Subject: Arc welding robot cell

Hello,

We install and maintain welding equipment in our customers' workshops, and build it ourselves. We now need an arc welding robot cell: a six-axis arm with six pedal-worked clamping stations. Plan for 40 cells a year, in the middle price range.

The cell closes the straight seam of rolled steel shells by TIG without filler. The shells have a bore of 130 to 133 mm, are 210 mm long and up to 1.5 mm thick. There is no seam tracking, so the electrode must stay within 0.5 mm of the seam's line and lean by 15° at most. Each edge must be held down with at least 700 N on 6 bar shop air. Up to three operators load while the arm welds elsewhere. They stand, so the seam should lie 800 to 1,050 mm above the floor. An open clamp must leave no room for a fingertip, and a weld may only be started from where the torch can't reach.

The arm must carry 12 kg, because customers will fit other tools later. Our tools take a 62 mm spigot, eight M4 on a 56 mm circle and a 4 mm pin. A 25 mm bundle must pass through the forearm and wrist to the tool. Our stands hold an arm by four M16 on a 260 mm square. The torch lead wears out first, and we want to change it on site without opening the arm.

Sites offer a concrete floor, 4 m by 4 m for all that stands on it, and 400 V mains. The arm runs on 200 V, takes 1.5 kW, and is sealed to IP54. The whole cell may weigh 1.2 t, so that it goes on one truck. We build the fence and presence sensors.

A jobbing machine builder will make it. He can't carry tooling that 40 cells a year don't pay for, and he has two fitters.

Regards

## Design

**One arm over six seams**

The stations settle the arm. A plumb torch whose electrode hangs 440 mm below the wrist and 160 mm in front of it puts the wrist centre 440 mm above the seam. I set the seam at 857 + 63.5 + 1.5 = 922 mm, so the wrist works at 1,362 mm.

A row of six stations at 500 mm pitch is the simplest layout. It puts three operators side by side in under 3 m, and with the arm 850 mm behind it both end seams lie √(1250² + 850²) = 1,512 mm away. I put three pairs on three sides instead and leave the fourth to the controller. While the arm welds on one side, the other two stay free for loading, and only one seam lies that far out, at 1,506 mm.

The shoulder sits 155 mm in front of the turn axis, the lower arm is 614 mm long, and the wrist is √(640² + 200²) = 670 mm from the elbow. That gives 1,284 mm from the shoulder. With the arm's foot on the floor the shoulder is at 450 mm. Even with the seams at the lowest permitted 800 mm, the farthest then needs √(1191² + 790²) = 1,429 mm. On a 735 mm column it needs √(1191² + 177²) = 1,204 mm at mid-seam.

The column is a 220 mm square tube with 8 mm walls. Under 1,600 N m of tipping it bends by 0.1 mrad, or about 0.15 mm at full reach. Its cap is faced, tapped and reamed after welding and stress relief.

A common floor frame would save anchoring, but a 10 mm plate of 3.3 × 3.2 m weighs 830 kg, and the cell already weighs about 1,100. So column and stations are anchored separately.

**Two edges without a gap**

Without filler, the edges must butt on the taught line. One pedal for both jaws would clamp the second edge before it is butted, so each jaw has its own valve. The operator slides the shell over a 127 mm mandrel to an end stop and stands a 4 mm blade against the left wall of the 8 mm root groove. The blade's right flank then marks the seam. He turns the right edge against it and shuts the right jaw with the pedal. With the blade laid aside, he butts the left edge and shuts the left jaw with a hand valve.

Mandrel and copper backing bar together stand 128.5 mm high, so a 130 mm shell passes. The bar is crowned to 65 mm radius. Both jaws load the mandrel with 2,340 N, 139 mm from its root, which gives about 3 MPa.

The torch needs the space over the seam, so each cylinder stands 118 mm aside and the finger's edge bears 110 mm from its axis. Two 20 mm rods in 76 mm bushes take that moment, at the price of friction. A 50 mm cylinder gives 1,170 N at 6 bar. At a friction of 0.15, 1170 / (1 + 2 × 0.15 × 110 / 76) = 816 N reaches the edge. A 40 mm cylinder would leave about 526 N, which is too little.

The jaws lift only 6 mm. But a finger hollowed only to 35 mm from the seam would leave about 19 mm under its flat outer part, and the jaw's lower bend alone stands 17 mm off the mandrel. So the finger is 34 mm deep, and its sole is hollowed to 70 mm radius out to the heel. A 3 mm strip, welded to the jaw, hangs 67 mm beside the seam and shuts the way in from below. When the jaw is shut on a shell of 133 mm bore, the heel clears it by 0.7 mm and the strip by 2.5. Four M10 screws in each jaw set the finger's pressure along the seam.

**What each axis carries**

I estimate 15 kg for the lower arm, 17.5 for the elbow, 10 for the upper arm, 3 for the wrist and 4 for the cables. The worst cases, with 12 kg at the flange, are these:

- Turn: the stretched arm has about 66 kg m². The peak of 1,029 N m brings it to 230°/s in 0.26 s. The rated torque is 412 N m.
- Shoulder: 163 N m from the payload and about 330 from the links, 490 in all, against 600.
- Elbow: about 170 N m against 245.
- Bend: 22 N m rated. Less 1.5 for the wrist, this holds 118 N at 174 mm, so a 12 kg tool may have its centre of mass 74 mm beyond the flange, if it lies on the twist axis.
- Roll: the same tool, bent square, asks 22 N m of 28.
- Twist: 11.4 N m holds 118 N at 97 mm off the axis.

The three main axes use cycloidal reducers, whose own bearings carry the links. At the shoulder, eight M10 at 39 kN hold 8 × 39 × 0.15 × 54 = 2,530 N m by friction, against a peak of 1,500. Roll and bend have strain wave reducers.

Wrist motors behind the elbow, with shafts through the roll axis, would fill the bore that a tool's lines need. Mine lie in the root of the upper arm and drive through a belt in each prong. Twist gets its ratio from belt, bevels and spur gears: 4 × 2 × 5.59 = 44.7. Plain spur gears with 0.08 mm of play at 38 mm radius would let the electrode swing by 0.08 × 440 / 38 = 0.9 mm. The flange's gear is therefore split and sprung, and has no play up to 2.7 N m, or 6 N at the electrode.

**Leads that move with it**

The motor cables roll in loops inside the base, climb inside the lower arm, and wind round an acetal liner on the roll axis. The liner's 29 mm bore stays free for a tool's lines. The 21 mm torch lead runs outside in ties and two loop clamps, so it comes off without opening a casting. I estimate that it flexes down to radii of 33 to 39 mm. At the wrist and the elbow that is under the 36 mm that I'd like, so the lead needs longer bows there, and then a test of its life.

**Forty a year**

Sand casting suits the links, since it needs only patterns and core boxes. Base and head are iron, because their weight doesn't load the shoulder. The castings beyond are aluminium A356, with draft and at least 2 mm of stock on machined faces. Covers are cast too. Stations are sawn tube and laser-cut plate, welded, and the bar's groove and the bush seats are cut afterwards. Gears and shafts are turned, and the spur gears' teeth hobbed. Motors, reducers, bevel gears, bearings, seals, valves, controller and welding set are bought.

The fitters build head, elbow and wrist as units on the bench. The head goes on the base with its cables tied in, and the base on the column; then come the lower arm, elbow, upper arm, covers and stations. Grease ports are plugged threads. With the controller off, the encoders' cell lasts 2.6 Ah / 120 µA, over 21,000 hours. It sits behind the connector plate.

**Against the brief**

- Shells: met; the fingers are 230 mm long for a 210 mm seam.
- Electrode within 0.5 mm: to be tested.
- Lean: met. Five seams are welded plumb, and the far end of the sixth needs 10°.
- 700 N on each edge: met by calculation, 816 N.
- Seam height: met, 922 mm.
- Fingertips: missed, as by ISO 13857 a fingertip reaches up to 10 mm into a 6 mm slot. The jaws must lift less, or close with low force until they are down; which of the two suits has to be worked out, and then tried with a probe. The open gap is 6 mm at the seam. Over a 1.5 mm shell of 130 mm bore it is √(56² + 45²) − 66.5 = 5.3 mm at the finger's heel and √(67² + 25²) − 66.5 = 5.0 mm at the jaw's strip; over the bare mandrel both are 3 mm wider. The slot between finger and strip is 11 mm wide and open at its ends, but its roof stays over 35 mm above the shell.
- Pedal-worked stations: missed at the left jaw, which needs a hand on its knob; a second pedal must take that valve's place, and where it and its hoses fit beside the first has to be worked out.
- Three operators: missed, as all three load in sight of the arc. Screens must hide it from them; where these clear the arm's path has to be worked out. Two of the three also stand shoulder to shoulder: the pair at which the arm welds must stay clear, and the stations of the other two pairs stand 494 to 600 mm apart. At the pair with 494 mm only one may load; the others, with 592 and 600 mm, take two.
- Start out of reach: met. The post stands 2,430 mm from the turn axis and the electrode reaches 1,910. The price is a walk for every start.
- 12 kg: met only if the tool's centre of mass lies within 174 mm of the wrist centre and 97 mm of the twist axis.
- Tool and foot patterns: met, with a 62 mm spigot, eight M4 on 56 mm and a 4 mm pin, and four M16 on a 260 mm square.
- 25 mm bundle: met, 29 mm.
- Torch lead changed on site: met.
- Floor: met for all that is drawn, about 3.3 × 3.2 m of 4 × 4. The arc screens and your fence still have to be laid out in the rest.
- Mass: to be weighed. I estimate about 1,110 kg: 1,049 for arm, column, stations, controller and welding source, and about 60 for transformer, interface box, start post and leads. Arc screens and second pedals must share the 90 kg that are left.
- 200 V: met, by a transformer on the 400 V mains; the welding source takes 400 V directly.
- 1.5 kW: to be tested. The motors' ratings add up to 2,950 W, so they can't all work at full power together, and the controller must cap their sum.
- IP54: to be tested.
- Price, tooling and the two fitters' hours: not worked out for 40 cells a year, and needed before release.

The controller must also keep these limits. The turn buffer takes 28 J, while the stretched arm and its motor's rotor at full speed carry about 600, so brakes and axis limits must stop a runaway. The safety unit must slow the arm to 40°/s before it meets the buffer, a setting that isn't in the model yet: with about 8 kg m² for the motor's rotor behind its 105 to 1 gear, it then carries ½ × 74 × 0.70² = 18 J. The shoulder's buffers take 70 J, but at full speed the payload alone carries ½ × 12 × (1.384 × 3.49)² = 140 J. At the elbow the payload carries ½ × 12 × (0.770 × 4.01)² = 57 J, and links and rotor bring that over its buffers' 70 J too. Both axes must be slowed likewise. The torch bracket can also touch the upper arm near the end of the bend range, so I set an interference zone that keeps them apart.

The arc screens and second pedals aren't drawn yet. Release waits for both, for the change to the jaws and a probe of the open clamp, for the torch lead's longer bows, for the costs and the fitters' hours, and for the turn axis's braking distance, measured with 12 kg at full reach.

design.py (build123d, millimetres) builds the pieces and their assembly, and ends with product, the parts list, where each made piece names the folder of its shop programs. Part 1 of 6:

FILE: design.py
"""Arc welding cell: a six-axis hollow-wrist arm on a column, and six pedal-worked seam clamping stations."""
import math
from bisect import bisect
from collections import namedtuple
from functools import cache
from itertools import accumulate

from build123d import *


X, Y, Z = Vector(1, 0, 0), Vector(0, 1, 0), Vector(0, 0, 1)
LOW, HIGH = (Align.CENTER, Align.CENTER, Align.MIN), (Align.CENTER, Align.CENTER, Align.MAX)
PITCH = {3: 0.5, 4: 0.7, 5: 0.8, 6: 1, 8: 1.25, 10: 1.5, 12: 1.75, 16: 2, 20: 2.5}
CLEAR = {3: 3.4, 4: 4.5, 5: 5.5, 6: 6.6, 8: 9, 10: 11, 12: 13, 16: 18, 20: 22}
HEAD_D = {3: 5.5, 4: 7, 5: 8.5, 6: 10, 8: 13, 10: 16, 16: 24}  # ISO 4762
KEY_AF = {3: 2.5, 4: 3, 5: 4, 6: 5, 8: 6, 10: 8, 16: 14}
STOCK, DRAFT = 3, 2  # machining stock and draft of sand castings
SLOPE = math.tan(math.radians(DRAFT))
LEAD, SLIP, TIGHT, SEAT = 0.5, 0.04, 0.04, 0.01  # lead-in chamfer; play of a spigot; interference of a press fit, and of a bearing seat (m5)
NIP = 0.2  # gap left under a ring that clamps a bearing
DRILL_POINT = 140

# Links and pose. Each link has its own frame: x forward, y to the robot's left, z up.
COLUMN_H = 735
SHOULDER_X, SHOULDER_Z, ARM_L, ROLL_Z, FORK_L, FLANGE_X = 155, 450, 614, 200, 640, 100
POSE = {"turn": -10, "shoulder": 2, "elbow": -16.5, "roll": -52, "bend": 28, "twist": 48}
RANGE = {"turn": (-170, 170), "shoulder": (-90, 155), "elbow": (-85, 150), "roll": (-150, 150), "bend": (-135, 90), "twist": (-210, 210)}
OVERRUN = 1  # degrees from the end of a main axis's range to its buffer
MARK_POINT = 118  # of the drill that spots the zero marks
BASE = Pos(0, 0, COLUMN_H) * Rot(0, 0, 180)
HEAD = BASE * Rot(0, 0, POSE["turn"])
ARM = HEAD * Pos(SHOULDER_X, 0, SHOULDER_Z) * Rot(0, POSE["shoulder"], 0)
ELBOW = ARM * Pos(0, 0, ARM_L) * Rot(0, -POSE["elbow"], 0)
FORK = ELBOW * Pos(FORK_L, 0, ROLL_Z) * Rot(POSE["roll"], 0, 0)
WRIST = FORK * Rot(0, -POSE["bend"], 0)
TOOL = WRIST * Rot(POSE["twist"], 0, 0)

# Machined features. "face" is a plane whose normal points out of the metal, toward the tool.
Bore = namedtuple("Bore", "name face d depth above lead cored", defaults=(0, 0, 0))  # depth 0 only faces; cored: what is open already
Back = namedtuple("Back", "name face d width through")  # a face cut from behind, through a bore
Pocket = namedtuple("Pocket", "name face outline depth above", defaults=(0,))
Holes = namedtuple("Holes", "name face at d depth kind above fine", defaults=("through", 0, 0))  # through, flat, mark, bore, tap, tap through, ream, ream through; fine: a pitch
Turned = namedtuple("Turned", "outside inside edge cone", defaults=((), 0.3, None))  # steps (d, from z, to z), the chamfer on their edges, and a lip seal's lead-in (z and d of its start, angle)
Sheet = namedtuple("Sheet", "flat t radius bends", defaults=(0, ()))  # bends: (x of the bend line, angle), by rising x


def facing(origin, way, x_dir=None):
    """A plane through origin that looks along way."""
    return Plane(origin=origin, x_dir=x_dir or (Y if abs(way.X) > 0.9 else X), z_dir=way)


def flipped(plane):
    return Plane(origin=plane.origin, x_dir=plane.x_dir, z_dir=-plane.z_dir)


def polar(r, angle):
    return r * math.cos(math.radians(angle)), r * math.sin(math.radians(angle))


def ring(d, count, start=0):
    return [polar(d / 2, start + k * 360 / count) for k in range(count)]


def grid(dx, dy):
    return [(sx * dx / 2, sy * dy / 2) for sx, sy in ((-1, -1), (1, -1), (1, 1), (-1, 1))]


def spun(points):
    """The solid of revolution about z with the half section points (r, z)."""
    with BuildPart() as solid:
        with BuildSketch(Plane.XZ):
            Polygon(*[p for p, q in zip(points, [*points[1:], points[0]]) if math.dist(p, q) > 1e-6], align=None)
        revolve(axis=Axis.Z)
    return solid.part


def pitch_of(holes):
    return holes.fine or PITCH.get(holes.d, 0)


def pilot_drill(holes):
    """Diameter and full depth of the drill that goes before a tap or reamer."""
    if holes.kind.startswith("tap"):
        return round(holes.d - pitch_of(holes) + 0.01, 1), holes.depth + 3 * pitch_of(holes)
    return round(holes.d - 0.2, 1), holes.depth + 1


def waste(cuts):
    """The metal that the machined features take away."""
    out = []
    for cut in cuts:
        if isinstance(cut, Pocket):
            out += [Solid.extrude(cut.face.offset(-cut.depth) * f, cut.face.z_dir * (cut.depth + cut.above)) for f in cut.outline.faces()]
        elif isinstance(cut, Back):
            out.append(Solid.make_cylinder(cut.d / 2, cut.width, flipped(cut.face)))
        elif isinstance(cut, Bore):
            r = cut.d / 2
            out.append(cut.face * spun([(0, -cut.depth), (r, -cut.depth), (r, -cut.lead), (r + cut.lead, 0), (r + cut.lead, cut.above), (0, cut.above)]))
        else:
            floor = [(0, -cut.depth)]
            if cut.kind in ("tap", "ream"):
                d, deep = pilot_drill(cut)
                floor = [(0, -deep - d / 2 / math.tan(math.radians(DRILL_POINT / 2))), (d / 2, -deep), (d / 2, -cut.depth)]
            elif cut.kind == "mark":
                floor = [(0, -cut.depth - cut.d / 2 / math.tan(math.radians(MARK_POINT / 2)))]
            hole = spun([*floor, (cut.d / 2, -cut.depth), (cut.d / 2, cut.above), (0, cut.above)])
            out += [cut.face * Pos(x, y) * hole for x, y in cut.at]
    return out


def zero_mark(face, at=(0, 0)):
    """One of two dots that line up across a joint at its zero. They tell the motor's turn, and its absolute encoder the rest."""
    return Holes("zero mark", face, [at], 2, 1, "mark", 1)


def stepped(steps, edge, way, cone=None):
    """The contour (r, z) of turned steps, with a chamfer on each standing edge; way is 1 outside and -1 inside."""
    points = []
    for k, (d, z0, z1) in enumerate(steps):
        first = k == 0 or way * (d - steps[k - 1][0]) > 2 * edge
        last = k == len(steps) - 1 or way * (d - steps[k + 1][0]) > 2 * edge
        for z, inward, standing in ((z0, 1, first), (z1, -1, last)):
            drop, angle = ((d - cone[1]) / 2, cone[2]) if cone and z == cone[0] else (edge, 45)
            points += [(d / 2 - way * drop, z), (d / 2, z + inward * drop / math.tan(math.radians(angle)))][::inward] if standing and edge else [(d / 2, z)]
    return points


def turned(shape):
    inside = stepped(shape.inside, shape.edge, -1) or [(0, shape.outside[0][1]), (0, shape.outside[-1][2])]
    return spun(stepped(shape.outside, shape.edge, 1, shape.cone) + inside[::-1])


def boss(plane, d, height, draft=DRAFT):
    """A round cast boss, d across at its foot."""
    return Solid.make_cone(d / 2, d / 2 - height * math.tan(math.radians(draft)), height, plane)


def pad(plane, w, h, height, r=5, draft=6):
    """A cast pad with round corners, w by h at its foot."""
    lean = 2 * height * math.tan(math.radians(draft))
    with BuildPart() as solid:
        with BuildSketch(plane):
            RectangleRounded(w, h, r)
        with BuildSketch(plane.offset(height)):
            RectangleRounded(w - lean, h - lean, r)
        loft(ruled=True)
    return solid.part


def ridge(plane, pull, reach=400):
    """All that lies beyond the stock on a face that stands along the pull: the stock is thickest at the parting, for draft."""
    with BuildPart() as solid:
        with BuildSketch(Plane(origin=plane.origin, x_dir=pull, z_dir=pull.cross(plane.z_dir))):
            Polygon((0, 0), (reach, -reach * SLOPE * 0.75), (reach, 60), (-reach, 60), (-reach, -reach * SLOPE * 0.75), align=None)
        extrude(amount=reach, both=True)
    return solid.part


def k_factor(sheet):
    return 0.38 if sheet.radius <= sheet.t else 0.43


def allowance(sheet, angle):
    return math.radians(abs(angle)) * (sheet.radius + k_factor(sheet) * sheet.t)


def folded(sheet):
    """The flat blank, bent along its bend lines; its first leg stays on z = 0."""
    legs, place, start, far = [], Location(), -2000, 2000
    blank = Solid.extrude(sheet.flat.face(), Z * sheet.t)
    for line, angle in (*sheet.bends, (far, 0)):
        end = line - allowance(sheet, angle) / 2
        leg = blank & Solid.make_box(end - start, 2 * far, 2 * far, Plane((start, -far, -far)))
        legs.append(place * leg.solid())
        if angle:
            hinge = Vector(end, 0, sheet.t + sheet.radius if angle > 0 else -sheet.radius)
            legs.append(place * Solid.revolve(leg.faces().sort_by(Axis.X)[-1], abs(angle), Axis(hinge, Y * -angle)))
            place = place * Pos(hinge) * Rot(0, -angle, 0) * Pos(-hinge) * Pos(-allowance(sheet, angle), 0)
            start = end + allowance(sheet, angle)
    with BuildPart() as piece:
        add(legs)
    return piece.part


def gear_outline(module, teeth, backlash):
    """Involute teeth of 20 degrees, the first one on +x."""
    pitch, angle = module * teeth / 2, math.radians(20)
    base, root, tip = pitch * math.cos(angle), pitch - 1.25 * module, pitch + module
    involute = lambda a: math.tan(a) - a
    half = lambda r: math.degrees((math.pi * module / 2 - backlash) / (2 * pitch) + involute(angle) - involute(math.acos(min(base / r, 1))))
    radii = sorted({root, *(max(base, root) + (tip - max(base, root)) * k / 3 for k in range(4))}) if teeth < 40 else [root, pitch, tip]
    with BuildSketch() as outline:
        Polygon(*[polar(r, 360 * k / teeth + side * half(r)) for k in range(teeth) for side in (-1, 1) for r in radii[::-side]], align=None)
    return outline.sketch


def section(x, y0, y1, z0, z1, n, mid, slope, side):
    """The outline across X at x: y0 to y1 wide at height mid, z0 to z1 high. n: 2 an ellipse, 3 full, 6 nearly square; (above, below) if they differ. Both halves lean in from mid by slope, the draft."""
    y, half, edges = (y0 + y1) / 2, (y1 - y0) / 2, []
    for high, power in zip((z1 - mid, z0 - mid), n if isinstance(n, tuple) else (n, n)):
        if abs(high) < 1e-6:
            edges.append(Edge.make_line((x, y1, mid), (x, y0, mid)))
            continue
        lean = min(slope * abs(high), 0.6 * half)
        turns = [k * math.pi / 400 for k in range(401)]
        rise = [abs(math.sin(t)) ** (2 / power) if 0 < k < 400 else 0 for k, t in enumerate(turns)]
        fine = [Vector(x, y + (half - lean * r) * math.copysign(abs(math.cos(t)) ** (2 / power), math.cos(t)), mid + high * r) for t, r in zip(turns, rise)]
        run = [0, *accumulate((b - a).length for a, b in zip(fine, fine[1:]))]
        spots = [(bisect(run, s := run[-1] * k / 12) - 1, s) for k in range(1, 12)]
        points = [fine[0], *(fine[i] + (fine[i + 1] - fine[i]) * ((s - run[i]) / (run[i + 1] - run[i])) for i, s in spots), fine[-1]]
        ways = [Vector(0, -lean, way * high).normalized() * (run[-1] / 12) for way in (1, -1)]
        edges.append(Edge.make_spline(points, ways, parameters=list(range(13)), scale=False))
    return Wire([edges[side < 0], Edge.make_line((x, y0, mid), (x, y1, mid))] if side else edges)


def rounded(s, depth, how):
    """Rows that close the end s over depth: a "dome", a barrel about "y" or "z" (which narrows at its tip, for draft), or "flat" with an edge of that radius."""
    x, y0, y1, z0, z1, n, mid = s
    y, out = (y0 + y1) / 2, []
    for f in (0.12, 0.2, 0.3, 0.4, 0.5, 0.6, 0.7, 0.8, 0.87, 0.93, 0.97, 0.99, 1):
        fy, fz = {"dome": (f, f), "y": (1, f), "z": (f, 1 - (1 - f) ** 4 * 1.3), "flat": (1, 1)}[how]
        edge = abs(depth) * (1 - f) * (how == "flat")
        out.append((x + depth * (1 - math.sqrt(1 - f * f)), y + (y0 - y) * fy + edge, y + (y1 - y) * fy - edge, mid + (z0 - mid) * fz + edge, mid + (z1 - mid) * fz - edge, n, mid))
    return out


def even(rows):
    """Rows at even steps, on curves that pass through the given ones and never overshoot them: a loft through uneven sections bulges."""
    flat = [(*r[:5], *(r[5] if isinstance(r[5], tuple) else (r[5], r[5])), r[6]) for r in rows]
    steps = [math.hypot(b[0] - a[0], max(abs(v - u) for u, v in zip(a[1:5], b[1:5]))) for a, b in zip(flat, flat[1:])]
    rates = [[(v - u) / h for u, v in zip(a, b)] for a, b, h in zip(flat, flat[1:], steps)]
    slopes = [rates[0], *([2 * p * q / (p + q) if p * q > 0 else 0 for p, q in zip(a, b)] for a, b in zip(rates, rates[1:])), rates[-1]]
    out, count = [], min(max(round(sum(steps) / 15), 20), 40)
    for i in range(count):
        s, k = i * sum(steps) / (count - 1), 0
        while k < len(steps) - 1 and s > steps[k]:
            s, k = s - steps[k], k + 1
        t, h = s / steps[k], steps[k]
        r = [(1 + 2 * t) * (1 - t) ** 2 * a + t * (1 - t) ** 2 * h * p + t * t * (3 - 2 * t) * b + t * t * (t - 1) * h * q for a, b, p, q in zip(flat[k], flat[k + 1], slopes[k], slopes[k + 1])]
        out.append((*r[:5], (r[5], r[6]), r[7]))
    return out


def laid(rows, wall, start, end, past):
    rows = [(*r[:5], r[5] if len(r) > 5 else 2.5, r[6] if len(r) > 6 else (r[3] + r[4]) / 2) for r in rows]
    if wall:
        slope = lambda k, i: (rows[min(k + 1, len(rows) - 1)][i] - rows[max(k - 1, 0)][i]) / (rows[min(k + 1, len(rows) - 1)][0] - rows[max(k - 1, 0)][0])
        rows = [(r[0], *(r[i] + wall * math.hypot(1, slope(k, i)) * (1 if i % 2 else -1) for i in range(1, 5)), *r[5:]) for k, r in enumerate(rows)]
    for way, how in ((1, start), (-1, end)):
        first, rest = (rows[0], rows[1:]) if way > 0 else (rows[-1], rows[-2::-1])
        first = (first[0] + way * (wall if how else -past * bool(wall)), *first[1:])
        rows = ((rounded(first, way * max(how[0] - wall, 1), how[1]) if how else [first]) + rest)[::way]
    return even(rows)


def body(rows, wall=0.0, start=None, end=None, side=0, past=1.0, draft=1.5, at=Plane.XY):
    """A smooth solid along X through rows (x, y0, y1, z0, z1, n, mid); n and mid may be left off; mid = z0 (a flat bottom) is for solid bodies with square or dome ends only.
    start, end: (depth, "dome", "y", "z" or "flat") closes that end inside the first or last x, round or with an edge radius, and the next row lies further in than depth; None cuts it square and leaves it open.
    With wall: the room inside, which runs past an open end. side: 1 or -1 gives only what lies above or below mid; a room then reaches 1 past it, so that a half shell is the one less the other. at: where X, Y and Z lie."""
    rows = [(*r[:6], r[6] - side * bool(wall)) for r in laid(rows, wall, start, end, past)]
    near = [(rows[max(k - 1, 0)], rows[min(k + 1, len(rows) - 1)]) for k in range(len(rows))]
    steep = [min(math.hypot(1, max(abs(b[1] - a[1]), abs(b[2] - a[2])) / (b[0] - a[0])), 4) for a, b in near]
    return Solid.make_loft([at * section(*r, math.tan(math.radians(draft)) * s, side) for r, s in zip(rows, steep)])


# ---------------------------------------------------------------- Main joints
# Two-stage cycloidal reducers. z = 0 is the seat of the case's flange; the output lies toward +z, the motor toward -z.
Reducer = namedtuple("Reducer", "flange_d spigot_d spigot_l flange_t case_pcd case_screw out_d out_z out_pcd out_screw ratio")
TURN_RV = Reducer(159, 135, 18, 22, 147, 6, 118, 47, 88, 10, 105)
SHOULDER_RV = Reducer(186, 156, 17, 24, 171, 8, 138, 49, 108, 10, 121)
ELBOW_RV = Reducer(133, 112, 18, 20, 123, 5, 94, 43, 72, 8, 126)
CASE_SCREWS, OUT_SCREWS, OUT_PILOT, OUT_GRIP, DOWEL_D, DOWEL_L = 12, 8, 3, 16, 8, 16
DOWEL_SHANK, DOWEL_TIGHT, DOWEL_PLAY = 7.5, 0.02, 0.02  # the dowel's round shank is pressed into the link; its diamond head (f7) clocks the reducer's output, which the pilot centres
JOINT_WALL = 42  # from the reducer's seat to the motor's
SERVO_W, SERVO_CORNER_D, SERVO_PILOT_D, SERVO_PCD, SERVO_FLANGE_T = 130, 165, 110, 145, 12  # 130 mm servo flange
GREASE_PLUG, PLUG_PITCH = 10, 1  # DIN 908
GREASE_WAY = 6
HEAVY_WASHER = {8: (8.4, 21, 4), 10: (10.5, 25, 4)}  # DIN 7349; they keep the bolt rings' preload under 100 MPa on the aluminium


def case_holes(rv):
    return ring(rv.case_pcd, CASE_SCREWS)


def out_holes(rv):
    return ring(rv.out_pcd, OUT_SCREWS, 180 / OUT_SCREWS)


def drive_seat(name, seat, rv, motor_seat_d=SERVO_CORNER_D + 2):
    """The seats of a reducer and of its motor behind it, all cut from the reducer's side."""
    return [
        Bore(f"{name} reducer spigot", seat, rv.spigot_d, rv.spigot_l + 2, 0, LEAD, SERVO_PILOT_D - 14),
        Bore(f"{name} motor pilot", seat.offset(-rv.spigot_l - 2), SERVO_PILOT_D, JOINT_WALL + STOCK - rv.spigot_l, 0, 0, SERVO_PILOT_D - 14),
        Back(f"{name} motor seat", seat.offset(-JOINT_WALL), motor_seat_d, 6, SERVO_PILOT_D),
        Holes(f"{name} case screws", seat, case_holes(rv), rv.case_screw, 2 * rv.case_screw + 3, "tap"),
    ]


def motor_holes(name, seat):
    return Holes(f"{name} motor screws", flipped(seat.offset(-JOINT_WALL)), ring(SERVO_PCD, 4, 45), 8, 15, "tap")


def output_seat(name, seat, rv, head_d, stub=STOCK + 1, cored=0):
    """Where a link takes a reducer's output: pilot recess, bolt ring and dowel."""
    floor = flipped(seat.offset(rv.out_z))
    return [
        Bore(f"{name} face", floor.offset(OUT_PILOT), rv.out_d + 30, 0, stub, 0, cored),
        Bore(f"{name} pilot", floor.offset(OUT_PILOT), rv.out_d, OUT_PILOT, 0, LEAD, cored),
        Holes(f"{name} bolt ring", floor, out_holes(rv), CLEAR[rv.out_screw], OUT_GRIP + 4),
        Holes(f"{name} dowel", floor, [(rv.out_pcd / 2, 0)], DOWEL_D - DOWEL_TIGHT, DOWEL_L / 2 + 1, "ream"),
        Holes(f"{name} spot faces", seat.offset(rv.out_z + OUT_GRIP), out_holes(rv), head_d + 1, 0, "flat", 12),
    ]


# ---------------------------------------------------------------- Base
FOOT_W, FOOT_T, FOOT_PITCH = 300, 22, 260
DRUM_D, DRUM_H, DRUM_WALL, BASE_FLOOR = 298, 170, 9, 12
PEDESTAL_D, PEDESTAL_ROOM_D = 146, 122
HEAD_Z = DRUM_H + 2
TURN_SEAT = facing((0, 0, HEAD_Z), -Z)
PEDESTAL_H = HEAD_Z - TURN_RV.out_z + OUT_PILOT
INLET_R, INLET_DROP = 66, 10  # the grease inlet, behind the connector plate, leads under the reducer's middle
TURN_INLET = facing((-INLET_R, 0, PEDESTAL_H - OUT_PILOT - INLET_DROP), -X)
BOX_X, BOX_W, BOX_H, BOX_RIM = 235, 190, 150, 15  # connector box at the rear
BOX_FACE = facing((-BOX_X, 0, BOX_H / 2 + 2), -X, -Y)
BOX_SCREWS = grid(BOX_W - 26, BOX_H - 18)
LOOPS = [(112, -1), (114, 1)]  # radius and side of the signal and power bundles' rolling loops
BASE_SADDLES = [polar(r, side * 138) for r, side in LOOPS]
BASE_CLAMPING = [(-x, y) for x, y in BASE_SADDLES]  # holes for the machining fixture
BIG_DOWEL, BASE_DOWELS = (12, 40), [(95, 135), (-95, -135)]  # they locate the arm on its column
# A steel dog, let into the head's underside, meets a buffer on either flank of a lug on the connector box. The drive's peak torque gives 6.3 kN:
# 15 MPa on the buffer, 90 in the dog and 35 in the lug. The buffer takes 28 J, which the loaded arm has at full reach and 50 degrees a second
DOG_R, DOG_SIZE, DOG_Z, DOG_LET_IN = 164, (32, 12, 3.5), BOX_H + 4, 16
DOG_PIN, DOG_PIN_AT = (6, 40), (DOG_R + 10, HEAD_Z + 8)
DOG_PLAY = 0.2  # in its milled pocket, where the spring pin holds it
STOP_LUG_X, STOP_LUG_Z = (DRUM_D / 2 - DRUM_WALL, BOX_X - 5), (BOX_H, DRUM_H - 0.5)
TURN_BUFFER_SIZE, TURN_BUFFER_SCREWS = (78, 16, 12), (15, 31)  # its screws lie beyond the dog's sweep
FELT_RING = (274, 290, 3)  # on the drum's rim; the head squeezes it to 2
TURN_MARK = Vector(*polar(1, -60))


@cache
def base_room():
    """The ring-shaped room of the harness loops, and the connector box that opens into it."""
    with BuildPart() as room:
        add(boss(Plane.XY.offset(BASE_FLOOR), DRUM_D - 2 * DRUM_WALL, DRUM_H + 30, 1.2))
        add(boss(Plane.XY, PEDESTAL_D, PEDESTAL_H + STOCK), mode=Mode.SUBTRACT)
        fillet(room.edges().group_by(Axis.Z)[0], 9)
        with BuildSketch(BOX_FACE.offset(10)):
            RectangleRounded(BOX_W - 2 * BOX_RIM - 10, BOX_H - 2 * BOX_RIM, 12)
        extrude(amount=-(BOX_X - 95))
    return room.part


def turn_stop_faces():
    """The flanks of the lug, each at the middle of its buffer."""
    (length, height, t), faces = TURN_BUFFER_SIZE, []
    for limit, way in zip(RANGE["turn"], (-1, 1)):
        along = Vector(*polar(1, limit + way * OVERRUN))
        out = along.cross(Z) * way
        middle = along * (DOG_R + (length - DOG_SIZE[0]) / 2) - out * (DOG_SIZE[1] / 2 + t + SLOPE * height / 2) + Z * (STOP_LUG_Z[1] - height / 2)
        faces.append(facing(middle, out + Z * SLOPE, along))
    return faces


def turn_stop_lug():
    with BuildPart() as lug:
        add(pad(Plane((-sum(STOP_LUG_X) / 2, 0, STOP_LUG_Z[0])), STOP_LUG_X[1] - STOP_LUG_X[0], BOX_W / 2, STOP_LUG_Z[1] - STOP_LUG_Z[0], 4, DRAFT))
        for face in turn_stop_faces():
            split(bisect_by=flipped(face))
    return lug.part


@cache
def base_outside():
    with BuildPart() as base:
        add(pad(Plane.XY.offset(-STOCK), FOOT_W, FOOT_W, FOOT_T + STOCK, 18, DRAFT))
        add(boss(Plane.XY, DRUM_D, DRUM_H + STOCK, 1.2))
        add(pad(Plane((-(BOX_X + 5.5 + 100) / 2, 0, -STOCK)), BOX_X + 5.5 - 100, BOX_W, BOX_H + 5, 5, 1.2))
        add(turn_stop_lug())
    return base.part


def pedestal_room():
    return boss(Plane.XY.offset(-STOCK), PEDESTAL_ROOM_D, PEDESTAL_H - OUT_PILOT - OUT_GRIP + STOCK - 2)


def base_cuts():
    under = facing((0, 0, 0), -Z)
    with BuildSketch() as sole:
        with Locations((-(BOX_X - FOOT_W / 2) / 2, 0)):
            Rectangle(BOX_X + FOOT_W / 2 + 30, FOOT_W + 20)
    with BuildSketch() as mouth:
        Rectangle(BOX_W + 10, BOX_H + 20)
    return [
        Pocket("sole", under, sole.sketch, 0, STOCK + 1),
        Holes("anchor holes", under, grid(FOOT_PITCH, FOOT_PITCH), CLEAR[16], FOOT_T),
        Holes("locating holes", under, [(x, -y) for x, y in BASE_DOWELS], BIG_DOWEL[0] + 0.03, FOOT_T, "ream through"),
        Holes("saddle screws", under, [(x, -y) for x, y in BASE_SADDLES + BASE_CLAMPING], 5, BASE_FLOOR, "tap through"),
        Bore("drum rim", Plane.XY.offset(DRUM_H), DRUM_D + 4, 0, STOCK + 1, 0, DRUM_D - 40),
        *output_seat("turn", TURN_SEAT, TURN_RV, HEAD_D[TURN_RV.out_screw] + 1),
        Holes("anchor spot faces", Plane.XY.offset(FOOT_T - 2), grid(FOOT_PITCH, FOOT_PITCH), 32, 0, "flat", 3),
        Pocket("connector face", BOX_FACE, mouth.sketch, 0, 8),
        Holes("connector plate screws", BOX_FACE, BOX_SCREWS, 5, 10, "tap"),
    ]


def base_port():
    return [*grease_port(TURN_INLET, INLET_R, STOCK + 1), Holes("grease way", Plane.XY.offset(PEDESTAL_H - OUT_PILOT), [(0, 0)], GREASE_WAY, INLET_DROP + 2, "mark")]


def base_jig_holes():
    buffer_screws = [Holes("buffer screws", face, TURN_BUFFER_HOLES[0].at, 5, 9, "tap") for face in turn_stop_faces()]
    return [zero_mark(facing(TURN_MARK * 145.5 + Z * (DRUM_H - 6), TURN_MARK, Z)), *buffer_screws]


@cache
def make_base():
    with BuildPart() as base:
        add(base_outside())
        add([base_room(), pedestal_room()], mode=Mode.SUBTRACT)
        add(waste(base_cuts() + base_port() + base_jig_holes()), mode=Mode.SUBTRACT)
    return base.part


def felt_ring_sheet():
    with BuildSketch() as flat:
        Circle(FELT_RING[1] / 2)
        Circle(FELT_RING[0] / 2, mode=Mode.SUBTRACT)
    return Sheet(flat.sketch, FELT_RING[2])


@cache
def make_felt_ring():
    return folded(felt_ring_sheet())


TURN_BUFFER_HOLES = [Holes("screw holes", Plane.XY.offset(TURN_BUFFER_SIZE[2]), [(x, 0) for x in TURN_BUFFER_SCREWS], CLEAR[5], TURN_BUFFER_SIZE[2])]
DOG_H = HEAD_Z + DOG_LET_IN - DOG_Z
DOG_HOLES = [Holes("pin hole", facing((DOG_PIN_AT[0] - DOG_R, -DOG_SIZE[1] / 2, DOG_PIN_AT[1] - DOG_Z), -Y), [(0, 0)], DOG_PIN[0], DOG_SIZE[1])]


@cache
def make_turn_buffer():
    with BuildPart() as buffer:
        Box(*TURN_BUFFER_SIZE, align=LOW)
        add(waste(TURN_BUFFER_HOLES), mode=Mode.SUBTRACT)
    return buffer.part


def dog_outline(play=0):
    with BuildSketch() as outline:
        RectangleRounded(DOG_SIZE[0] - play, DOG_SIZE[1] - play, DOG_SIZE[2])
    return outline.sketch


@cache
def make_stop_dog():
    with BuildPart() as dog:
        extrude(dog_outline(DOG_PLAY), amount=DOG_H, dir=Z)
        add(waste(DOG_HOLES), mode=Mode.SUBTRACT)
    return dog.part


# ---------------------------------------------------------------- Turning head
SCOOP = [(160, 160, 192, 161), (205, 173, 192, 163), (260, 202, 192, 163), (335, 240, 190, 159), (425, 266, 186, 150)]  # z, front, rear, half width
SCOOP_RIM = [(-260, 262), (-150, 288), (-112, 288), (-76, 256), (30, 256), (155, 326), (290, 420)]  # the rim from the side: x, z
SCOOP_FLANK = [(-62, 600), (-62, 325), (-140, 236), (-300, 236)]  # the flank that the lower arm passes: y, z
SCOOP_WALL, HEAD_FLOOR, BEAD_W, BEAD_H = 9, 12, 6, 15
TOWER_R, TOWER_Y, TOWER_X, HOOD_L, HOOD_WALL = 105, -62, 88, 62, 13
SHOULDER_SEAT = facing((SHOULDER_X, TOWER_Y, SHOULDER_Z), -Y)
MOTOR_BOSS_D = 176
HOOD_EDGE = Plane(origin=(SHOULDER_X, TOWER_Y + JOINT_WALL + 14, SHOULDER_Z), z_dir=(0.42, -1, -0.16))
# A bridge joins the hood to the scoop's wall; a rib and a thick apron carry the shoulder's load into the turn motor's boss. From the side: x, z
BRIDGE, BRIDGE_W = [(205, 368), (255, 352), (270, 402), (235, 402)], 120
HEAD_RIB, HEAD_RIB_W = [(78, 190), (260, 190), (260, 385), (162, 385)], 20
APRON, APRON_W = [(40, 178), (175, 178), (175, 197), (150, 197), (90, 216), (40, 216)], 144
HEAD_PAD = facing((-8, 150, 218), Y)  # ribbed equipment pad
HEAD_LUG, HEAD_LUG_H = facing((92, 104, 216), Y), 56  # lug beside it
DOG_BOSS = (48, 40, 44)  # round the stop dog's pocket: length, height, width
HEAD_SUPPORT = facing((6, -178, 213), -Y, Vector(1, 0, -1))
SUPPORT_SCREWS = [(0, -11), (0, 11)]
HEAD_SLOT, HEAD_SLOT_X = (38, 110, 16), -109  # the harness's way through the floor
SLOT_SEAL_T, SLOT_WAYS = 10, [(-113, side * 27) for side in (-1, 1)]
HEAD_DRAIN, APRON_DRAIN = (-168, 36), (149, 30)  # outside the drum; the second one lies between the web and the rib
HEAD_SADDLES = [polar(r, side * 124) for r, side in LOOPS]
POST_X = -147  # harness post behind the slot
BRACKET_SCREWS = [(-42, 112), (-2, 112)]


def oval_loft(rows, inset=0):
    with BuildPart() as solid:
        for z, front, rear, half in rows:
            with BuildSketch(Plane(((front - rear) / 2, 0, z), x_dir=-X, z_dir=Z)):
                Ellipse((front + rear) / 2 - inset, half - inset)
        loft()
    return solid.part


def flank(shift=0):
    with BuildPart() as solid:
        with BuildSketch(Plane.YZ):
            Polygon(*[(y + shift - STOCK, z - shift) for y, z in SCOOP_FLANK[::-1]], (-300, 600), align=None)
        extrude(amount=400, both=True)
    return solid.part


@cache
def head_outside():
    z, front, rear, half = SCOOP[0]
    with BuildPart() as head:
        add(oval_loft(SCOOP))
        with BuildSketch(Plane.XZ) as sky:
            Polygon(*SCOOP_RIM, (SCOOP_RIM[-1][0], 700), (SCOOP_RIM[0][0], 700), align=None)
            fillet([v for v in sky.vertices() if SCOOP_RIM[0][0] < v.X < SCOOP_RIM[-1][0]], 40)
        extrude(amount=250, both=True, mode=Mode.SUBTRACT)
        add(flank(), mode=Mode.SUBTRACT)
        for rows in ([(z - 1, 0), (HEAD_Z + BEAD_H - 5, 0)], [(HEAD_Z + BEAD_H - 5, 0), (HEAD_Z + BEAD_H + 8, 13)]):  # bead round the skirt
            add(oval_loft([(h, front + 6 + BEAD_W - less, rear + BEAD_W - less, half + BEAD_W - less) for h, less in rows]))
        add(pad(HEAD_PAD, 104, 66, 18))
        for x in (-26, 26):
            add(pad(Plane(HEAD_PAD.offset(17).location * Pos(x, 0)), 16, 58, 6, 3, 15))
        for y in (-16, 0, 16):
            add(pad(Plane(HEAD_PAD.offset(17).location * Pos(0, y)), 28, 9, 4, 2, 15))
        add(pad(HEAD_LUG, 58, 36, HEAD_LUG_H, 8))
        add([pad(facing((DOG_R - 2, 0, HEAD_Z + 5), way), *DOG_BOSS[:2], DOG_BOSS[2] / 2, 9, DRAFT) for way in (Y, -Y)])
        add(pad(HEAD_SUPPORT.offset(-24), 36, 50, 24 + STOCK))
        add(ridge(TURN_SEAT.offset(STOCK + 2.8), Y), mode=Mode.SUBTRACT)
    return head.part


def head_braces():
    with BuildPart() as braces:
        for outline, width in ((BRIDGE, BRIDGE_W), (HEAD_RIB, HEAD_RIB_W), (APRON, APRON_W)):
            with BuildSketch(Plane.XZ):
                Polygon(*outline, align=None)
            extrude(amount=width / 2, both=True, taper=DRAFT)
            if outline is BRIDGE:
                split(bisect_by=HOOD_EDGE)
        add(oval_loft(SCOOP, SCOOP_WALL / 3), mode=Mode.INTERSECT)
        with BuildSketch(SHOULDER_SEAT):
            Circle(TOWER_R - HOOD_WALL / 2)
        extrude(amount=-APRON_W, mode=Mode.SUBTRACT)
    return braces.part


@cache
def head_casting():
    with BuildPart() as deck:
        add(flank(SCOOP_WALL))
        split(bisect_by=Plane.YZ.offset(TOWER_X + 4))
    with BuildPart() as room:
        add(oval_loft(SCOOP, SCOOP_WALL))
        split(bisect_by=Plane.XY.offset(HEAD_Z + HEAD_FLOOR))
        add(deck.part, mode=Mode.SUBTRACT)
        with BuildSketch(SHOULDER_SEAT.offset(STOCK - 1)):  # the web under the shoulder ring
            Polygon((TOWER_X - SHOULDER_X, -300), (150, -300), (150, 0), (-TOWER_R + 6, 0), (TOWER_X - SHOULDER_X, -115), align=None)
        extrude(amount=-24, mode=Mode.SUBTRACT)
    with BuildPart() as hood:
        with BuildSketch(SHOULDER_SEAT.offset(-JOINT_WALL)):
            Circle(TOWER_R)
            Circle(TOWER_R - HOOD_WALL, mode=Mode.SUBTRACT)
        extrude(amount=-HOOD_L - 20)
        split(bisect_by=HOOD_EDGE)
    with BuildPart() as head:
        add(head_outside())
        add(room.part, mode=Mode.SUBTRACT)
        with BuildSketch(SHOULDER_SEAT.offset(STOCK - 1)):
            Polygon((TOWER_X - SHOULDER_X, -190), (50, -125), (84, -50), (-TOWER_R + 6, 0), (TOWER_X - SHOULDER_X, -115), align=None)
        extrude(amount=-24)
        with BuildSketch(SHOULDER_SEAT.offset(STOCK)):
            Circle(TOWER_R)
        extrude(amount=-JOINT_WALL - 2 * STOCK)
        add(hood.part)
        add(head_braces())
        add(stop_lugs(SHOULDER_STOP))
        add(boss(Plane.XY.offset(HEAD_Z + 2), MOTOR_BOSS_D, JOINT_WALL + STOCK - 2))
        add(boss(Plane((DOG_R - DOG_SIZE[0] / 2, 0, HEAD_Z + 2)), DOG_BOSS[1], DOG_LET_IN + 6))
        for seat in (TURN_SEAT, SHOULDER_SEAT):
            add(Solid.make_cylinder(SERVO_PILOT_D / 2 - 5, JOINT_WALL + 16, flipped(seat.offset(12))), mode=Mode.SUBTRACT)
    return head.part


def head_cuts():
    with BuildSketch() as slot:
        with Locations((HEAD_SLOT_X, 0)):
            RectangleRounded(*HEAD_SLOT)
    with BuildSketch() as sole:
        Rectangle(420, 370)
    return [
        Pocket("underside", TURN_SEAT, sole.sketch, 0, STOCK + 5),
        *drive_seat("turn", TURN_SEAT, TURN_RV),
        Pocket("harness slot", TURN_SEAT, slot.sketch, HEAD_FLOOR + 1),
        Holes("saddle screws", TURN_SEAT, [(x, -y) for x, y in HEAD_SADDLES], 5, HEAD_FLOOR, "tap through"),
        Holes("harness post screws", TURN_SEAT, [(POST_X, y) for _, y in SUPPORT_SCREWS], 6, HEAD_FLOOR, "tap through"),
        Holes("bracket screws", TURN_SEAT, [(x, -y) for x, y in BRACKET_SCREWS], 8, HEAD_FLOOR, "tap through"),
        Holes("drain", TURN_SEAT, [HEAD_DRAIN], CLEAR[8], HEAD_FLOOR + 1),
        Holes("apron drain", TURN_SEAT, [APRON_DRAIN], CLEAR[8], APRON[2][1] - HEAD_Z + 2),
        Pocket("stop dog pocket", facing((DOG_R, 0, HEAD_Z), -Z), dog_outline(), DOG_LET_IN),
        Bore("shoulder face", SHOULDER_SEAT, 2 * TOWER_R + 4, 0, STOCK + 1, 0, SERVO_PILOT_D - 14),
        *drive_seat("shoulder", SHOULDER_SEAT, SHOULDER_RV),
        Bore("support pad", HEAD_SUPPORT, 62, 0, STOCK + 1),
        Holes("support screws", HEAD_SUPPORT, SUPPORT_SCREWS, 6, 11, "tap"),
    ]


SHOULDER_PORT = facing((SHOULDER_X, TOWER_Y + 31, SHOULDER_Z + TOWER_R - 1), Z)
TURN_PORT_R, TURN_PORT_ANGLE = 76, 105  # grease outlet beside the turn motor
TURN_OUTLET = (Plane.XY.offset(HEAD_Z + JOINT_WALL), [polar(TURN_PORT_R, TURN_PORT_ANGLE)])


def plug_threads(face, points):
    return Holes("grease port", face, points, GREASE_PLUG, 10, "tap", fine=PLUG_PITCH)


def grease_port(face, depth, above=3):
    return [Holes("grease port seat", face, [(0, 0)], 16, 0, "flat", above), plug_threads(face, [(0, 0)]), Holes("grease way", face, [(0, 0)], GREASE_WAY, depth)]


def turn_grease_way(angle):
    """From the room over the reducer, aslant into the floor of a port."""
    start, end = Vector(*polar(TURN_RV.spigot_d / 2 - 7, angle), HEAD_Z + TURN_RV.spigot_l + 2), Vector(*polar(TURN_PORT_R, angle), HEAD_Z + JOINT_WALL - 11)
    return Holes("grease way", Plane(origin=start, z_dir=start - end).offset(5), [(0, 0)], 5, round((end - start).length) + 4)


def head_jig_holes():
    marks = [facing(TURN_MARK * 165 + Z * (HEAD_Z + 5), TURN_MARK, Z), facing((SHOULDER_X, TOWER_Y + 6, SHOULDER_Z + TOWER_R), Z)]
    pin = Holes("stop dog pin", facing((DOG_PIN_AT[0], -DOG_BOSS[2] / 2, DOG_PIN_AT[1]), -Y), [(0, 0)], DOG_PIN[0], DOG_BOSS[2])
    return [motor_holes("turn", TURN_SEAT), motor_holes("shoulder", SHOULDER_SEAT), pin, turn_grease_way(TURN_PORT_ANGLE), plug_threads(*TURN_OUTLET), *map(zero_mark, marks), *buffer_threads(SHOULDER_STOP)]


def head_port():
    return grease_port(SHOULDER_PORT, TOWER_R - SERVO_PILOT_D / 2 + 1)


@cache
def make_turning_head():
    with BuildPart() as head:
        add(head_casting())
        add(waste(head_cuts() + head_port() + head_jig_holes()), mode=Mode.SUBTRACT)
    return head.part


def slot_seal_sheet():
    """Closed-cell foam; the fitter slits it to each hole."""
    return plain_sheet(*HEAD_SLOT[:2], SLOT_SEAL_T, HEAD_SLOT[2], [(x - HEAD_SLOT_X, y, 11) for x, y in SLOT_WAYS])


@cache
def make_slot_seal():
    return folded(slot_seal_sheet())


# ---------------------------------------------------------------- Lower arm
ARM_Y = TOWER_Y - SHOULDER_RV.out_z  # both joint faces lie in this plane
ELBOW_SEAT = facing((0, ARM_Y + ELBOW_RV.out_z, 0), -Y)
ARM_PLANE = Plane(origin=(0, ARM_Y, 0), x_dir=Z, z_dir=Y)
ARM_MID = -36
ARM_ROWS = [(-98, -98, 98, -70, -1, 6, ARM_MID), (20, -96, 96, -72, -1, 6, ARM_MID), (70, -78, 82, -78, -1, 5, ARM_MID), (135, -62, 62, -84, -1, 4.5, ARM_MID), (215, -54, 50, -84, -1, 4.5, ARM_MID),
            (330, -50, 48, -84, -1, 4.5, ARM_MID), (450, -49, 50, -84, -1, 4.5, ARM_MID), (530, -54, 56, -78, -1, 5, ARM_MID), (596, -71, 71, -70, -1, 6, ARM_MID), (686, -72, 72, -68, -1, 6, ARM_MID)]
ARM_ENDS = dict(start=(98, "z"), end=(72, "z"))
ARM_WALL = 8
ARM_ROOM_ROWS = [(88, -62, 62, -79, -1, 4, ARM_MID), *ARM_ROWS[3:7], (548, -54, 56, -75, -1, 4, ARM_MID)]
CORE_HOLE_D, CORE_HOLES = 42, (271, 343)
HUB_RELIEF_D = 52
ARM_STOPS, ARM_STOP_H, ARM_STOP_W, ARM_STOP_ROOT, ARM_STOP_DRAFT = ((96, 151), (465, 545)), (26, 37), 34, 5, 4  # stop pads on the inner face, at the shoulder and the elbow
ARM_MARKS, ARM_PAD_Z = (112, ARM_L - 91), 404
ARM_SEATS = [(facing((0, TOWER_Y, 0), -Y), SHOULDER_RV), (facing((0, ARM_Y + ELBOW_RV.out_z, ARM_L), -Y), ELBOW_RV)]
ARM_SUPPORTS = [facing((0, ARM_Y - 86, z), -Y, -X) for z in (140, 486)]
ARM_WINDOW, ARM_WINDOWS = (62, 42), (204, 420)  # in the outer wall: the harness runs inside the arm between them
ARM_TAPS = [(x, z) for z in (210, 404) for x in (-22, 22)] + [(31, z) for z in (120, 142)]  # equipment holes on the inner face


@cache
def lower_arm_outside():
    with BuildPart() as arm:
        add(body(ARM_ROWS, draft=DRAFT, at=ARM_PLANE, **ARM_ENDS))
        for seat, rv in ARM_SEATS:
            add(boss(flipped(seat.offset(rv.out_z + 18)), rv.out_d + 24, 18 + OUT_PILOT + STOCK, 8))
            add(boss(seat.offset(rv.out_z - OUT_PILOT - STOCK), HUB_RELIEF_D, OUT_PILOT + STOCK + 5, 10), mode=Mode.SUBTRACT)
        for (z0, z1), height in zip(ARM_STOPS, ARM_STOP_H):
            add(pad(facing((0, ARM_Y - ARM_STOP_ROOT, (z0 + z1) / 2), Y), ARM_STOP_W, z1 - z0, height + ARM_STOP_ROOT, 5, ARM_STOP_DRAFT))
        add(pad(facing((0, ARM_Y - 3, ARM_PAD_Z), Y), 32, 38, 4, 11, 20))
        for support in ARM_SUPPORTS:
            add(pad(support.offset(-8), 28, 46, 8 + STOCK))
    return arm.part


def lower_arm_dishes():
    """The recesses of the two bolt rings."""
    return [boss(flipped(seat.offset(rv.out_z + 90)), rv.out_pcd + 42, 90 - OUT_GRIP - 2, 6) for seat, rv in ARM_SEATS]


def lower_arm_windows():
    return [pad(facing((0, ARM_Y + ARM_MID - 20, z), -Y, Z), *ARM_WINDOW, 50, 17, DRAFT) for z in ARM_WINDOWS]


@cache
def lower_arm_room():
    with BuildPart() as room:
        add(body(ARM_ROOM_ROWS, ARM_WALL, start=(36, "dome"), end=(32, "dome"), at=ARM_PLANE))
        for z in CORE_HOLES:
            for way in (Y, -Y):
                add(boss(facing((0, ARM_Y + ARM_MID, z), way), CORE_HOLE_D + 2, 75))
        add(lower_arm_windows())
    return room.part


def lower_arm_cuts():
    cuts = [cut for name, (seat, rv) in zip(("shoulder", "elbow"), ARM_SEATS) for cut in output_seat(name, seat, rv, HEAVY_WASHER[rv.out_screw][1], max(ARM_STOP_H) + 1, HUB_RELIEF_D - 6)]
    cuts += [zero_mark(facing((0, ARM_Y + height, z), Y)) for z, height in zip(ARM_MARKS, ARM_STOP_H)]
    cuts.append(Holes("equipment holes", facing((0, ARM_Y, 0), Y, -X), ARM_TAPS, 6, ARM_WALL + 4, "tap through"))
    for support in ARM_SUPPORTS:
        cuts += [Bore("support pad", support, 56, 0, STOCK + 1), Holes("support screws", support, SUPPORT_SCREWS, 6, ARM_WALL + 9, "tap through")]
    return cuts


def lower_arm_ports():
    return [Holes("grease outlet", seat.offset(rv.out_z + OUT_GRIP + 2), [(0, 0)], GREASE_PLUG, OUT_GRIP - 2, "tap through", fine=PLUG_PITCH) for seat, rv in ARM_SEATS]


@cache
def make_lower_arm():
    with BuildPart() as arm:
        add(lower_arm_outside())
        add([lower_arm_room(), *lower_arm_dishes()], mode=Mode.SUBTRACT)
        add(waste(lower_arm_cuts() + lower_arm_ports()), mode=Mode.SUBTRACT)
    return arm.part


# Lugs cast on the head and on the elbow casing carry the buffers that the arm's stop pads meet. The drives' peak torques give 12.7 and 7.4 kN:
# 19 and 14 MPa on the buffers, and under 50 in lugs and pads. A buffer of polyurethane, 95 Shore A, takes 70 J in 9 mm
Stop = namedtuple("Stop", "axis seat rv arm_angle r upright inner gap root taper")  # arm_angle: where the arm points on the seat at zero; r: of the buffers; upright: their length lies along the axis; gap: between the lugs; root, taper: depth and run of their gusset behind the seat
SHOULDER_STOP = Stop("shoulder", SHOULDER_SEAT, SHOULDER_RV, 90, 118, False, TOWER_R + 3, 60, 32, 40)
ELBOW_STOP = Stop("elbow", ELBOW_SEAT, ELBOW_RV, -90, 83, True, 75, 0, 24, 0)
BUFFER_SIZE, BUFFER_FLOOR, BUFFER_SCREWS, LUG_SHORT = (34, 22, 20), 5, [(-9, 0), (9, 0)], 4  # the lugs end short of the arm's joint face
BUFFER_HOLES = [Holes("counterbores", Plane.XY.offset(BUFFER_FLOOR), BUFFER_SCREWS, 7.6, 0, "flat", BUFFER_SIZE[2] - BUFFER_FLOOR), Holes("screw holes", Plane.XY.offset(BUFFER_FLOOR), BUFFER_SCREWS, CLEAR[4], BUFFER_FLOOR)]


def stop_faces(stop):
    """The seats of the two buffers; they lean as the flanks of the arm's pad do."""
    (run, lean), drop, faces = polar(1, ARM_STOP_DRAFT), LUG_SHORT + BUFFER_SIZE[0 if stop.upright else 1] / 2, []
    aside = ARM_STOP_W / 2 + (BUFFER_SIZE[2] - (drop + ARM_STOP_ROOT) * lean) / run
    for limit, way in zip(RANGE[stop.axis], (1, -1)):
        along = Vector(*polar(1, stop.arm_angle - limit + way * OVERRUN))
        out = along.cross(Z) * way
        faces.append(Plane(stop.seat.location * facing(along * stop.r - out * aside + Z * (stop.rv.out_z - drop), out * run + Z * lean, along).location * Rot(0, 0, 90 * stop.upright)))
    return faces

def stop_lugs(stop):
    top, outer = stop.rv.out_z - LUG_SHORT, round(math.hypot(stop.r + BUFFER_SIZE[1 if stop.upright else 0] / 2, ARM_STOP_W / 2 + BUFFER_SIZE[2]))
    middle = Vector(*polar(1, stop.arm_angle + 180 - sum(RANGE[stop.axis]) / 2))
    foot = [(stop.inner, 1), (stop.inner - 8, 1), (stop.inner - 8, -stop.root)]
    with BuildPart() as lugs:
        add(stop.seat * spun([*foot, (outer + (top + stop.root) * SLOPE - stop.taper, -stop.root), (outer + top * SLOPE, 0), (outer, top), (stop.inner + top * SLOPE, top)]))
        for face in stop_faces(stop):
            split(bisect_by=flipped(face))
        if stop.gap:
            add(stop.seat * pad(facing(middle * stop.r + Z, Z, middle), stop.r, stop.gap, top, 5, -ARM_STOP_DRAFT), mode=Mode.SUBTRACT)
    return lugs.part


def buffer_threads(stop):
    return [Holes("buffer screws", face, BUFFER_SCREWS, 4, 8.5, "tap") for face in stop_faces(stop)]


@cache
def make_buffer():
    with BuildPart() as buffer:
        Box(*BUFFER_SIZE, align=LOW)
        add(waste(BUFFER_HOLES), mode=Mode.SUBTRACT)
    return buffer.part


# ---------------------------------------------------------------- Elbow casing
ELBOW_HUB_D, ELBOW_RECESS_D = 168, 174
NECK_ANGLE = 33
NECK_WAY = Vector(math.cos(math.radians(NECK_ANGLE)), 0, math.sin(math.radians(NECK_ANGLE)))
NECK_PLANE = Plane(origin=(0, 0, 0), x_dir=NECK_WAY, z_dir=Y)
NECK_ROWS = [(10, -50, 76, -62, 24, 3.5, 0), (90, -32, 84, -66, 42, 3.2, 0), (180, -16, 82, -64, 52, 3, 0), (260, -24, 70, -62, 58, 2.8, 0), (322, -50, 46, -56, 56, 2.5, 0)]
NECK_ROOM_ROWS = [(50, -28, 70, -54, 26, 3, 0), (110, -16, 74, -56, 36, 3, 0), (180, 0, 72, -54, 43, 3, 0), (246, 22, 62, -48, 46, 2.8, 0)]
NECK_BOSS = (118, 44)  # core boss on the motor's side of the neck: x, z
BARREL_D, BARREL_REAR, BARREL_SPLIT, BARREL_FRONT = 150, 84, 200, 274
ROLL_GEAR_Z, ROLL_PINION_Z, ROLL_MODULE = 80, 50, 1
ROLL_OFFSET = ROLL_MODULE * (ROLL_GEAR_Z + ROLL_PINION_Z) / 2
LOBE_R, LOBE_L = 41, 34  # the bulge over the roll motor, on the far side
ROLL_SEAT_X, ROLL_WALL, ROLL_RING_D, ROLL_RING_PCD, ROLL_OUT_D, ROLL_OUT_PCD = 232, 12, 108, 94, 132, 121
BARREL_BACK = facing((BARREL_SPLIT, 0, ROLL_Z), -X, -Y)  # its x points to the roll motor
PILLARS = [polar(61, a) for a in (52, 170, -104)]
PLATE_DOWELS = [polar(61, a) for a in (110, -145)]
PLATE_DOWEL_PLAY, PLATE_DOWEL_ZONE = 0.03, 0.02  # the dowels' play in the motor plate, and their holes' position tolerance
ELBOW_SUPPORT = facing(NECK_WAY * 168 + Vector(6, -70, -9), -Y, Vector(NECK_WAY.Z, 0, -NECK_WAY.X))
ELBOW_PORT = facing((-ELBOW_HUB_D / 2 + 2, ELBOW_SEAT.origin.Y + 30, 0), -X)
ROLL_MARK = Vector(0, *polar(1, -142))


def egg(r, lobe):
    """The barrel's section: a circle on the roll axis, drawn out over the roll motor."""
    angle = math.degrees(math.acos((r - lobe) / ROLL_OFFSET))
    (ax, ay), (bx, by) = polar(r, angle), polar(lobe, angle)
    with BuildSketch() as outline:
        with BuildLine():
            ThreePointArc((ax, ay), (-r, 0), (ax, -ay))
            Line((ax, -ay), (ROLL_OFFSET + bx, -by))
            ThreePointArc((ROLL_OFFSET + bx, -by), (ROLL_OFFSET + lobe, 0), (ROLL_OFFSET + bx, by))
            Line((ROLL_OFFSET + bx, by), (ax, ay))
        make_face()
    return outline.sketch


@cache
def casing_outside():
    with BuildPart() as neck:
        add(body(NECK_ROWS, draft=DRAFT, at=NECK_PLANE))
        for way in (Y, -Y):  # the saddle under the motor cover
            add(pad(facing((BARREL_SPLIT - 104, 0, ROLL_Z + 23), way), 200, 200, 90, 4, -DRAFT), mode=Mode.SUBTRACT)
    with BuildPart() as barrel:
        with BuildSketch(BARREL_BACK.offset(10)):
            Circle(BARREL_D / 2)
        extrude(amount=-(BARREL_FRONT - BARREL_SPLIT + 20))
    with BuildPart() as lobe:
        extrude(BARREL_BACK.offset(10) * egg(BARREL_D / 2 - 0.5, LOBE_R), amount=-LOBE_L - 20)
        add(ridge(flipped(BARREL_BACK.offset(-LOBE_L)), Y), mode=Mode.SUBTRACT)
        add(barrel.part)
        add(ridge(BARREL_BACK.offset(STOCK + 2), Y), mode=Mode.SUBTRACT)
    with BuildPart() as casing:
        add([neck.part, lobe.part])
        add(boss(facing((0, 0, 0), -Y), ELBOW_HUB_D + 2, STOCK - ELBOW_SEAT.origin.Y, 1.2))
        add(stop_lugs(ELBOW_STOP))
        add(boss(facing((NECK_BOSS[0], 36, NECK_BOSS[1]), Y), 40, 15, 12))
        add(pad(ELBOW_SUPPORT.offset(-24), 34, 50, 24 + STOCK))
        add(ridge(facing((BARREL_FRONT + STOCK + 2, 0, ROLL_Z), X), Y), mode=Mode.SUBTRACT)
    return casing.part


def casing_openings():
    """Where the neck's core comes out: the motor's recess, its pilot and a core hole."""
    return [boss(facing((0, 0, 0), Y), ELBOW_RECESS_D + 2, 70), boss(facing((0, 0, 0), -Y), SERVO_PILOT_D - 6, 100), boss(facing((NECK_BOSS[0] + 70, 0, NECK_BOSS[1] + 22), -Y), 30, 95)]


@cache
def casing_rooms():
    """The room of the elbow motor with the hollow of the neck, and the cored bore of the barrel."""
    with BuildPart() as neck:
        add(body(NECK_ROOM_ROWS, end=(20, "dome"), at=NECK_PLANE))
        add(Solid.make_cylinder(ELBOW_HUB_D / 2 - 2, JOINT_WALL + 12, flipped(ELBOW_SEAT)), mode=Mode.SUBTRACT)
        add(boss(facing((0, 0, 0), -Y), ELBOW_RECESS_D + 2, -ELBOW_SEAT.origin.Y - JOINT_WALL - STOCK))
        add(casing_openings())
    with BuildPart() as barrel:
        add(flipped(BARREL_BACK) * spun([(0, -44), (33, -40), (33, 42), (62, 42), (62, 112), (0, 118)]))
    return [neck.part, barrel.part]


def casing_cuts():
    front = facing((BARREL_FRONT, 0, ROLL_Z), X)
    with BuildSketch() as nose:
        with Locations((0, -20)):
            Rectangle(BARREL_D + 10, BARREL_D + 60)
    with BuildSketch() as rear:
        with Locations((15, 8)):
            RectangleRounded(BARREL_D + 70, BARREL_D + 20, 12)
    return [
        Bore("elbow face", ELBOW_SEAT, ELBOW_RV.flange_d + 10, 0, STOCK + 1, 0, SERVO_PILOT_D - 14),
        *drive_seat("elbow", ELBOW_SEAT, ELBOW_RV, ELBOW_HUB_D + 4),  # the motor's seat runs out past the hub
        Bore("support pad", ELBOW_SUPPORT, 60, 0, STOCK + 1),
        Holes("support screws", ELBOW_SUPPORT, SUPPORT_SCREWS, 6, 11, "tap"),
        Pocket("barrel front", front, nose.sketch, 0, STOCK + 3),
        Bore("roll reducer room", front, ROLL_OUT_D + 3, BARREL_FRONT - ROLL_SEAT_X - 6, 0, 0, 60),
        Bore("roll reducer pilot", front.offset(ROLL_SEAT_X + 6 - BARREL_FRONT), ROLL_RING_D, 6, 0, LEAD, 60),
        Bore("roll input way", front.offset(ROLL_SEAT_X - BARREL_FRONT), 76, ROLL_WALL + 1, 0, 0, 60),
        Holes("roll reducer screws", front.offset(ROLL_SEAT_X - BARREL_FRONT), ring(ROLL_RING_PCD, 8, 22.5), CLEAR[5], ROLL_WALL + 1),
        Pocket("barrel rear", BARREL_BACK, rear.sketch, 0, STOCK + 7),
        Pocket("gear chamber", BARREL_BACK, egg(54, 29), ROLL_SEAT_X - ROLL_WALL - BARREL_SPLIT),
        Holes("pillar threads", BARREL_BACK, PILLARS, 5, 11, "tap"),
        Holes("motor plate dowels", BARREL_BACK, PLATE_DOWELS, 4, 7, "ream"),
        *grease_port(ELBOW_PORT, (ELBOW_HUB_D - SERVO_PILOT_D) / 2),
    ]


def casing_jig_holes():
    marks = [facing((0, ELBOW_SEAT.origin.Y + 6, -ELBOW_HUB_D / 2), -Z), facing(Vector(BARREL_FRONT - 5, 0, ROLL_Z) + ROLL_MARK * (BARREL_D / 2), ROLL_MARK)]
    return [motor_holes("elbow", ELBOW_SEAT), *map(zero_mark, marks), *buffer_threads(ELBOW_STOP)]


@cache
def make_elbow_casing():
    with BuildPart() as casing:
        add(casing_outside())
        add(casing_rooms(), mode=Mode.SUBTRACT)
        add(waste(casing_cuts() + casing_jig_holes()), mode=Mode.SUBTRACT)
    return casing.part


# The rear half of the barrel: a cup over the roll motor. z = 0 is its rim.
CUP_L, CUP_WALL, CUP_EDGE_R = BARREL_SPLIT - BARREL_REAR, 4.5, 9
CABLE_BORE = 50  # along the roll axis
CUP_SCALLOP = (polar(BARREL_D / 2 + 5, 112), 22, 4)  # on the cup's rear shoulder: place, diameter, depth
ROLL_PLATE_T, PILLAR_L = 6.35, 105
CUP_NOTCH, CUP_NOTCH_ANGLE, CUP_NOTCH_W, CUP_NOTCH_L = (50, 58), 58, 38, 42  # the harness's way in
NOTCH_SEAL_T, NOTCH_WAYS = 6, ((16, 8), (28, 6))  # height and diameter of the signal and power bundles' holes


@cache
def motor_cover_casting():
    lean = (CUP_L + STOCK) * math.tan(math.radians(1.2))
    solids = []
    for wall, top, edge in ((0, CUP_L, CUP_EDGE_R), (CUP_WALL, ROLL_PLATE_T + PILLAR_L, 3)):
        with BuildPart() as solid:
            loft([Plane.XY.offset(z) * egg(BARREL_D / 2 + 1 - wall - less, LOBE_R + 1 - wall - less).face() for z, less in ((-STOCK, 0), (top, lean))], ruled=True)
            fillet(solid.edges().group_by(Axis.Z)[-1], edge)
            if wall:  # pads for the pillars
                add([boss(facing((x, y, top + 1), -Z), 20, 3.5, 20) for x, y in PILLARS], mode=Mode.SUBTRACT)
        solids.append(solid.part)
    return solids


def motor_cover_cuts():
    with BuildSketch() as rim:
        with Locations((15, 0)):
            Rectangle(BARREL_D + 50, BARREL_D + 20)
    with BuildSketch() as notch:
        with Locations(Location(CUP_NOTCH, CUP_NOTCH_ANGLE)):
            RectangleRounded(30, CUP_NOTCH_W, 7)
    return [
        Pocket("rim", facing((0, 0, 0), -Z), rim.sketch, 0, STOCK + 1),
        Bore("cable way", Plane.XY.offset(CUP_L), CABLE_BORE, CUP_WALL + 2, 0, 1),
        Holes("pillar seats", facing((0, 0, ROLL_PLATE_T + PILLAR_L), -Z), [(x, -y) for x, y in PILLARS], 13, 0, "flat", 4),
        Holes("screw holes", Plane.XY.offset(CUP_L), PILLARS, CLEAR[5], CUP_WALL + 1),
        Bore("scallop", Plane((*CUP_SCALLOP[0], CUP_L)), *CUP_SCALLOP[1:]),
        Pocket("harness notch", facing((0, 0, 0), -Z), notch.sketch, CUP_NOTCH_L),
    ]


@cache
def make_motor_cover():
    outside, room = motor_cover_casting()
    with BuildPart() as cover:
        add(outside)
        add(room, mode=Mode.SUBTRACT)
        add(waste(motor_cover_cuts()), mode=Mode.SUBTRACT)
    return cover.part


NOTCH_WAY = Vector(*polar(1, -CUP_NOTCH_ANGLE))
NOTCH_FACE = facing(Vector(CUP_NOTCH[0], -CUP_NOTCH[1], CUP_NOTCH_L / 2) - NOTCH_WAY * (NOTCH_SEAL_T + 0.5), NOTCH_WAY, Z)


def notch_seal_sheet():
    """Closed-cell foam; the fitter slits it to each hole."""
    return plain_sheet(CUP_NOTCH_L, CUP_NOTCH_W, NOTCH_SEAL_T, 0, [(z - CUP_NOTCH_L / 2, 0, d) for z, d in NOTCH_WAYS])


@cache
def make_notch_seal():
    return folded(notch_seal_sheet())


# ---------------------------------------------------------------- Upper arm; its origin is the wrist centre
ROOT_X, ROOT_D = BARREL_FRONT + 1 - FORK_L, 144
TIP_R, HUMP_Z, HUMP_X, WAIST, THROAT = 48, 100, -240, (-160, 83), (-260, 2)
WAIST_R, HUMP_R, HEEL_R, THROAT_R = 240, 130, 32, 80
FORK_HALF, GAP_HALF, GAP_X, GAP_R, GAP_EDGE_R = 80, 62.5, -210, 52, 9
# Side outlines from the right cover's face to the left one's: how far each swells, how deep its back dips at the waist, the height of its chin, and its rear end
Level = namedtuple("Level", "y swell dip chin rear")
FORK_FACES = {-1: Level(-FORK_HALF - 2, 0, 15, 2, -310), 1: Level(FORK_HALF + 2, 0, 4, 2, -361)}
FORK_LEVELS = [FORK_FACES[-1], Level(-74, 1.5, 13, -9, -331), Level(-64, 3.1, 10.7, -21, -347), Level(-50, 5, 8, -34, -358), Level(-25, 7.2, 5, -47, -363), Level(0, 8, 4, -52, -364),
               Level(25, 7.2, 4, -47, -363.6), Level(50, 5, 4, -34, -362.8), Level(68, 2.5, 4, -17, -362), FORK_FACES[1]]
RIM_W, WEB_Y, LEDGE_Y = 10, 69, 66
CHAMBER_X, CHAMBER_HALF, CHAMBER_WALL, TUNNEL_D = (-346, -245), 58, 8, 62
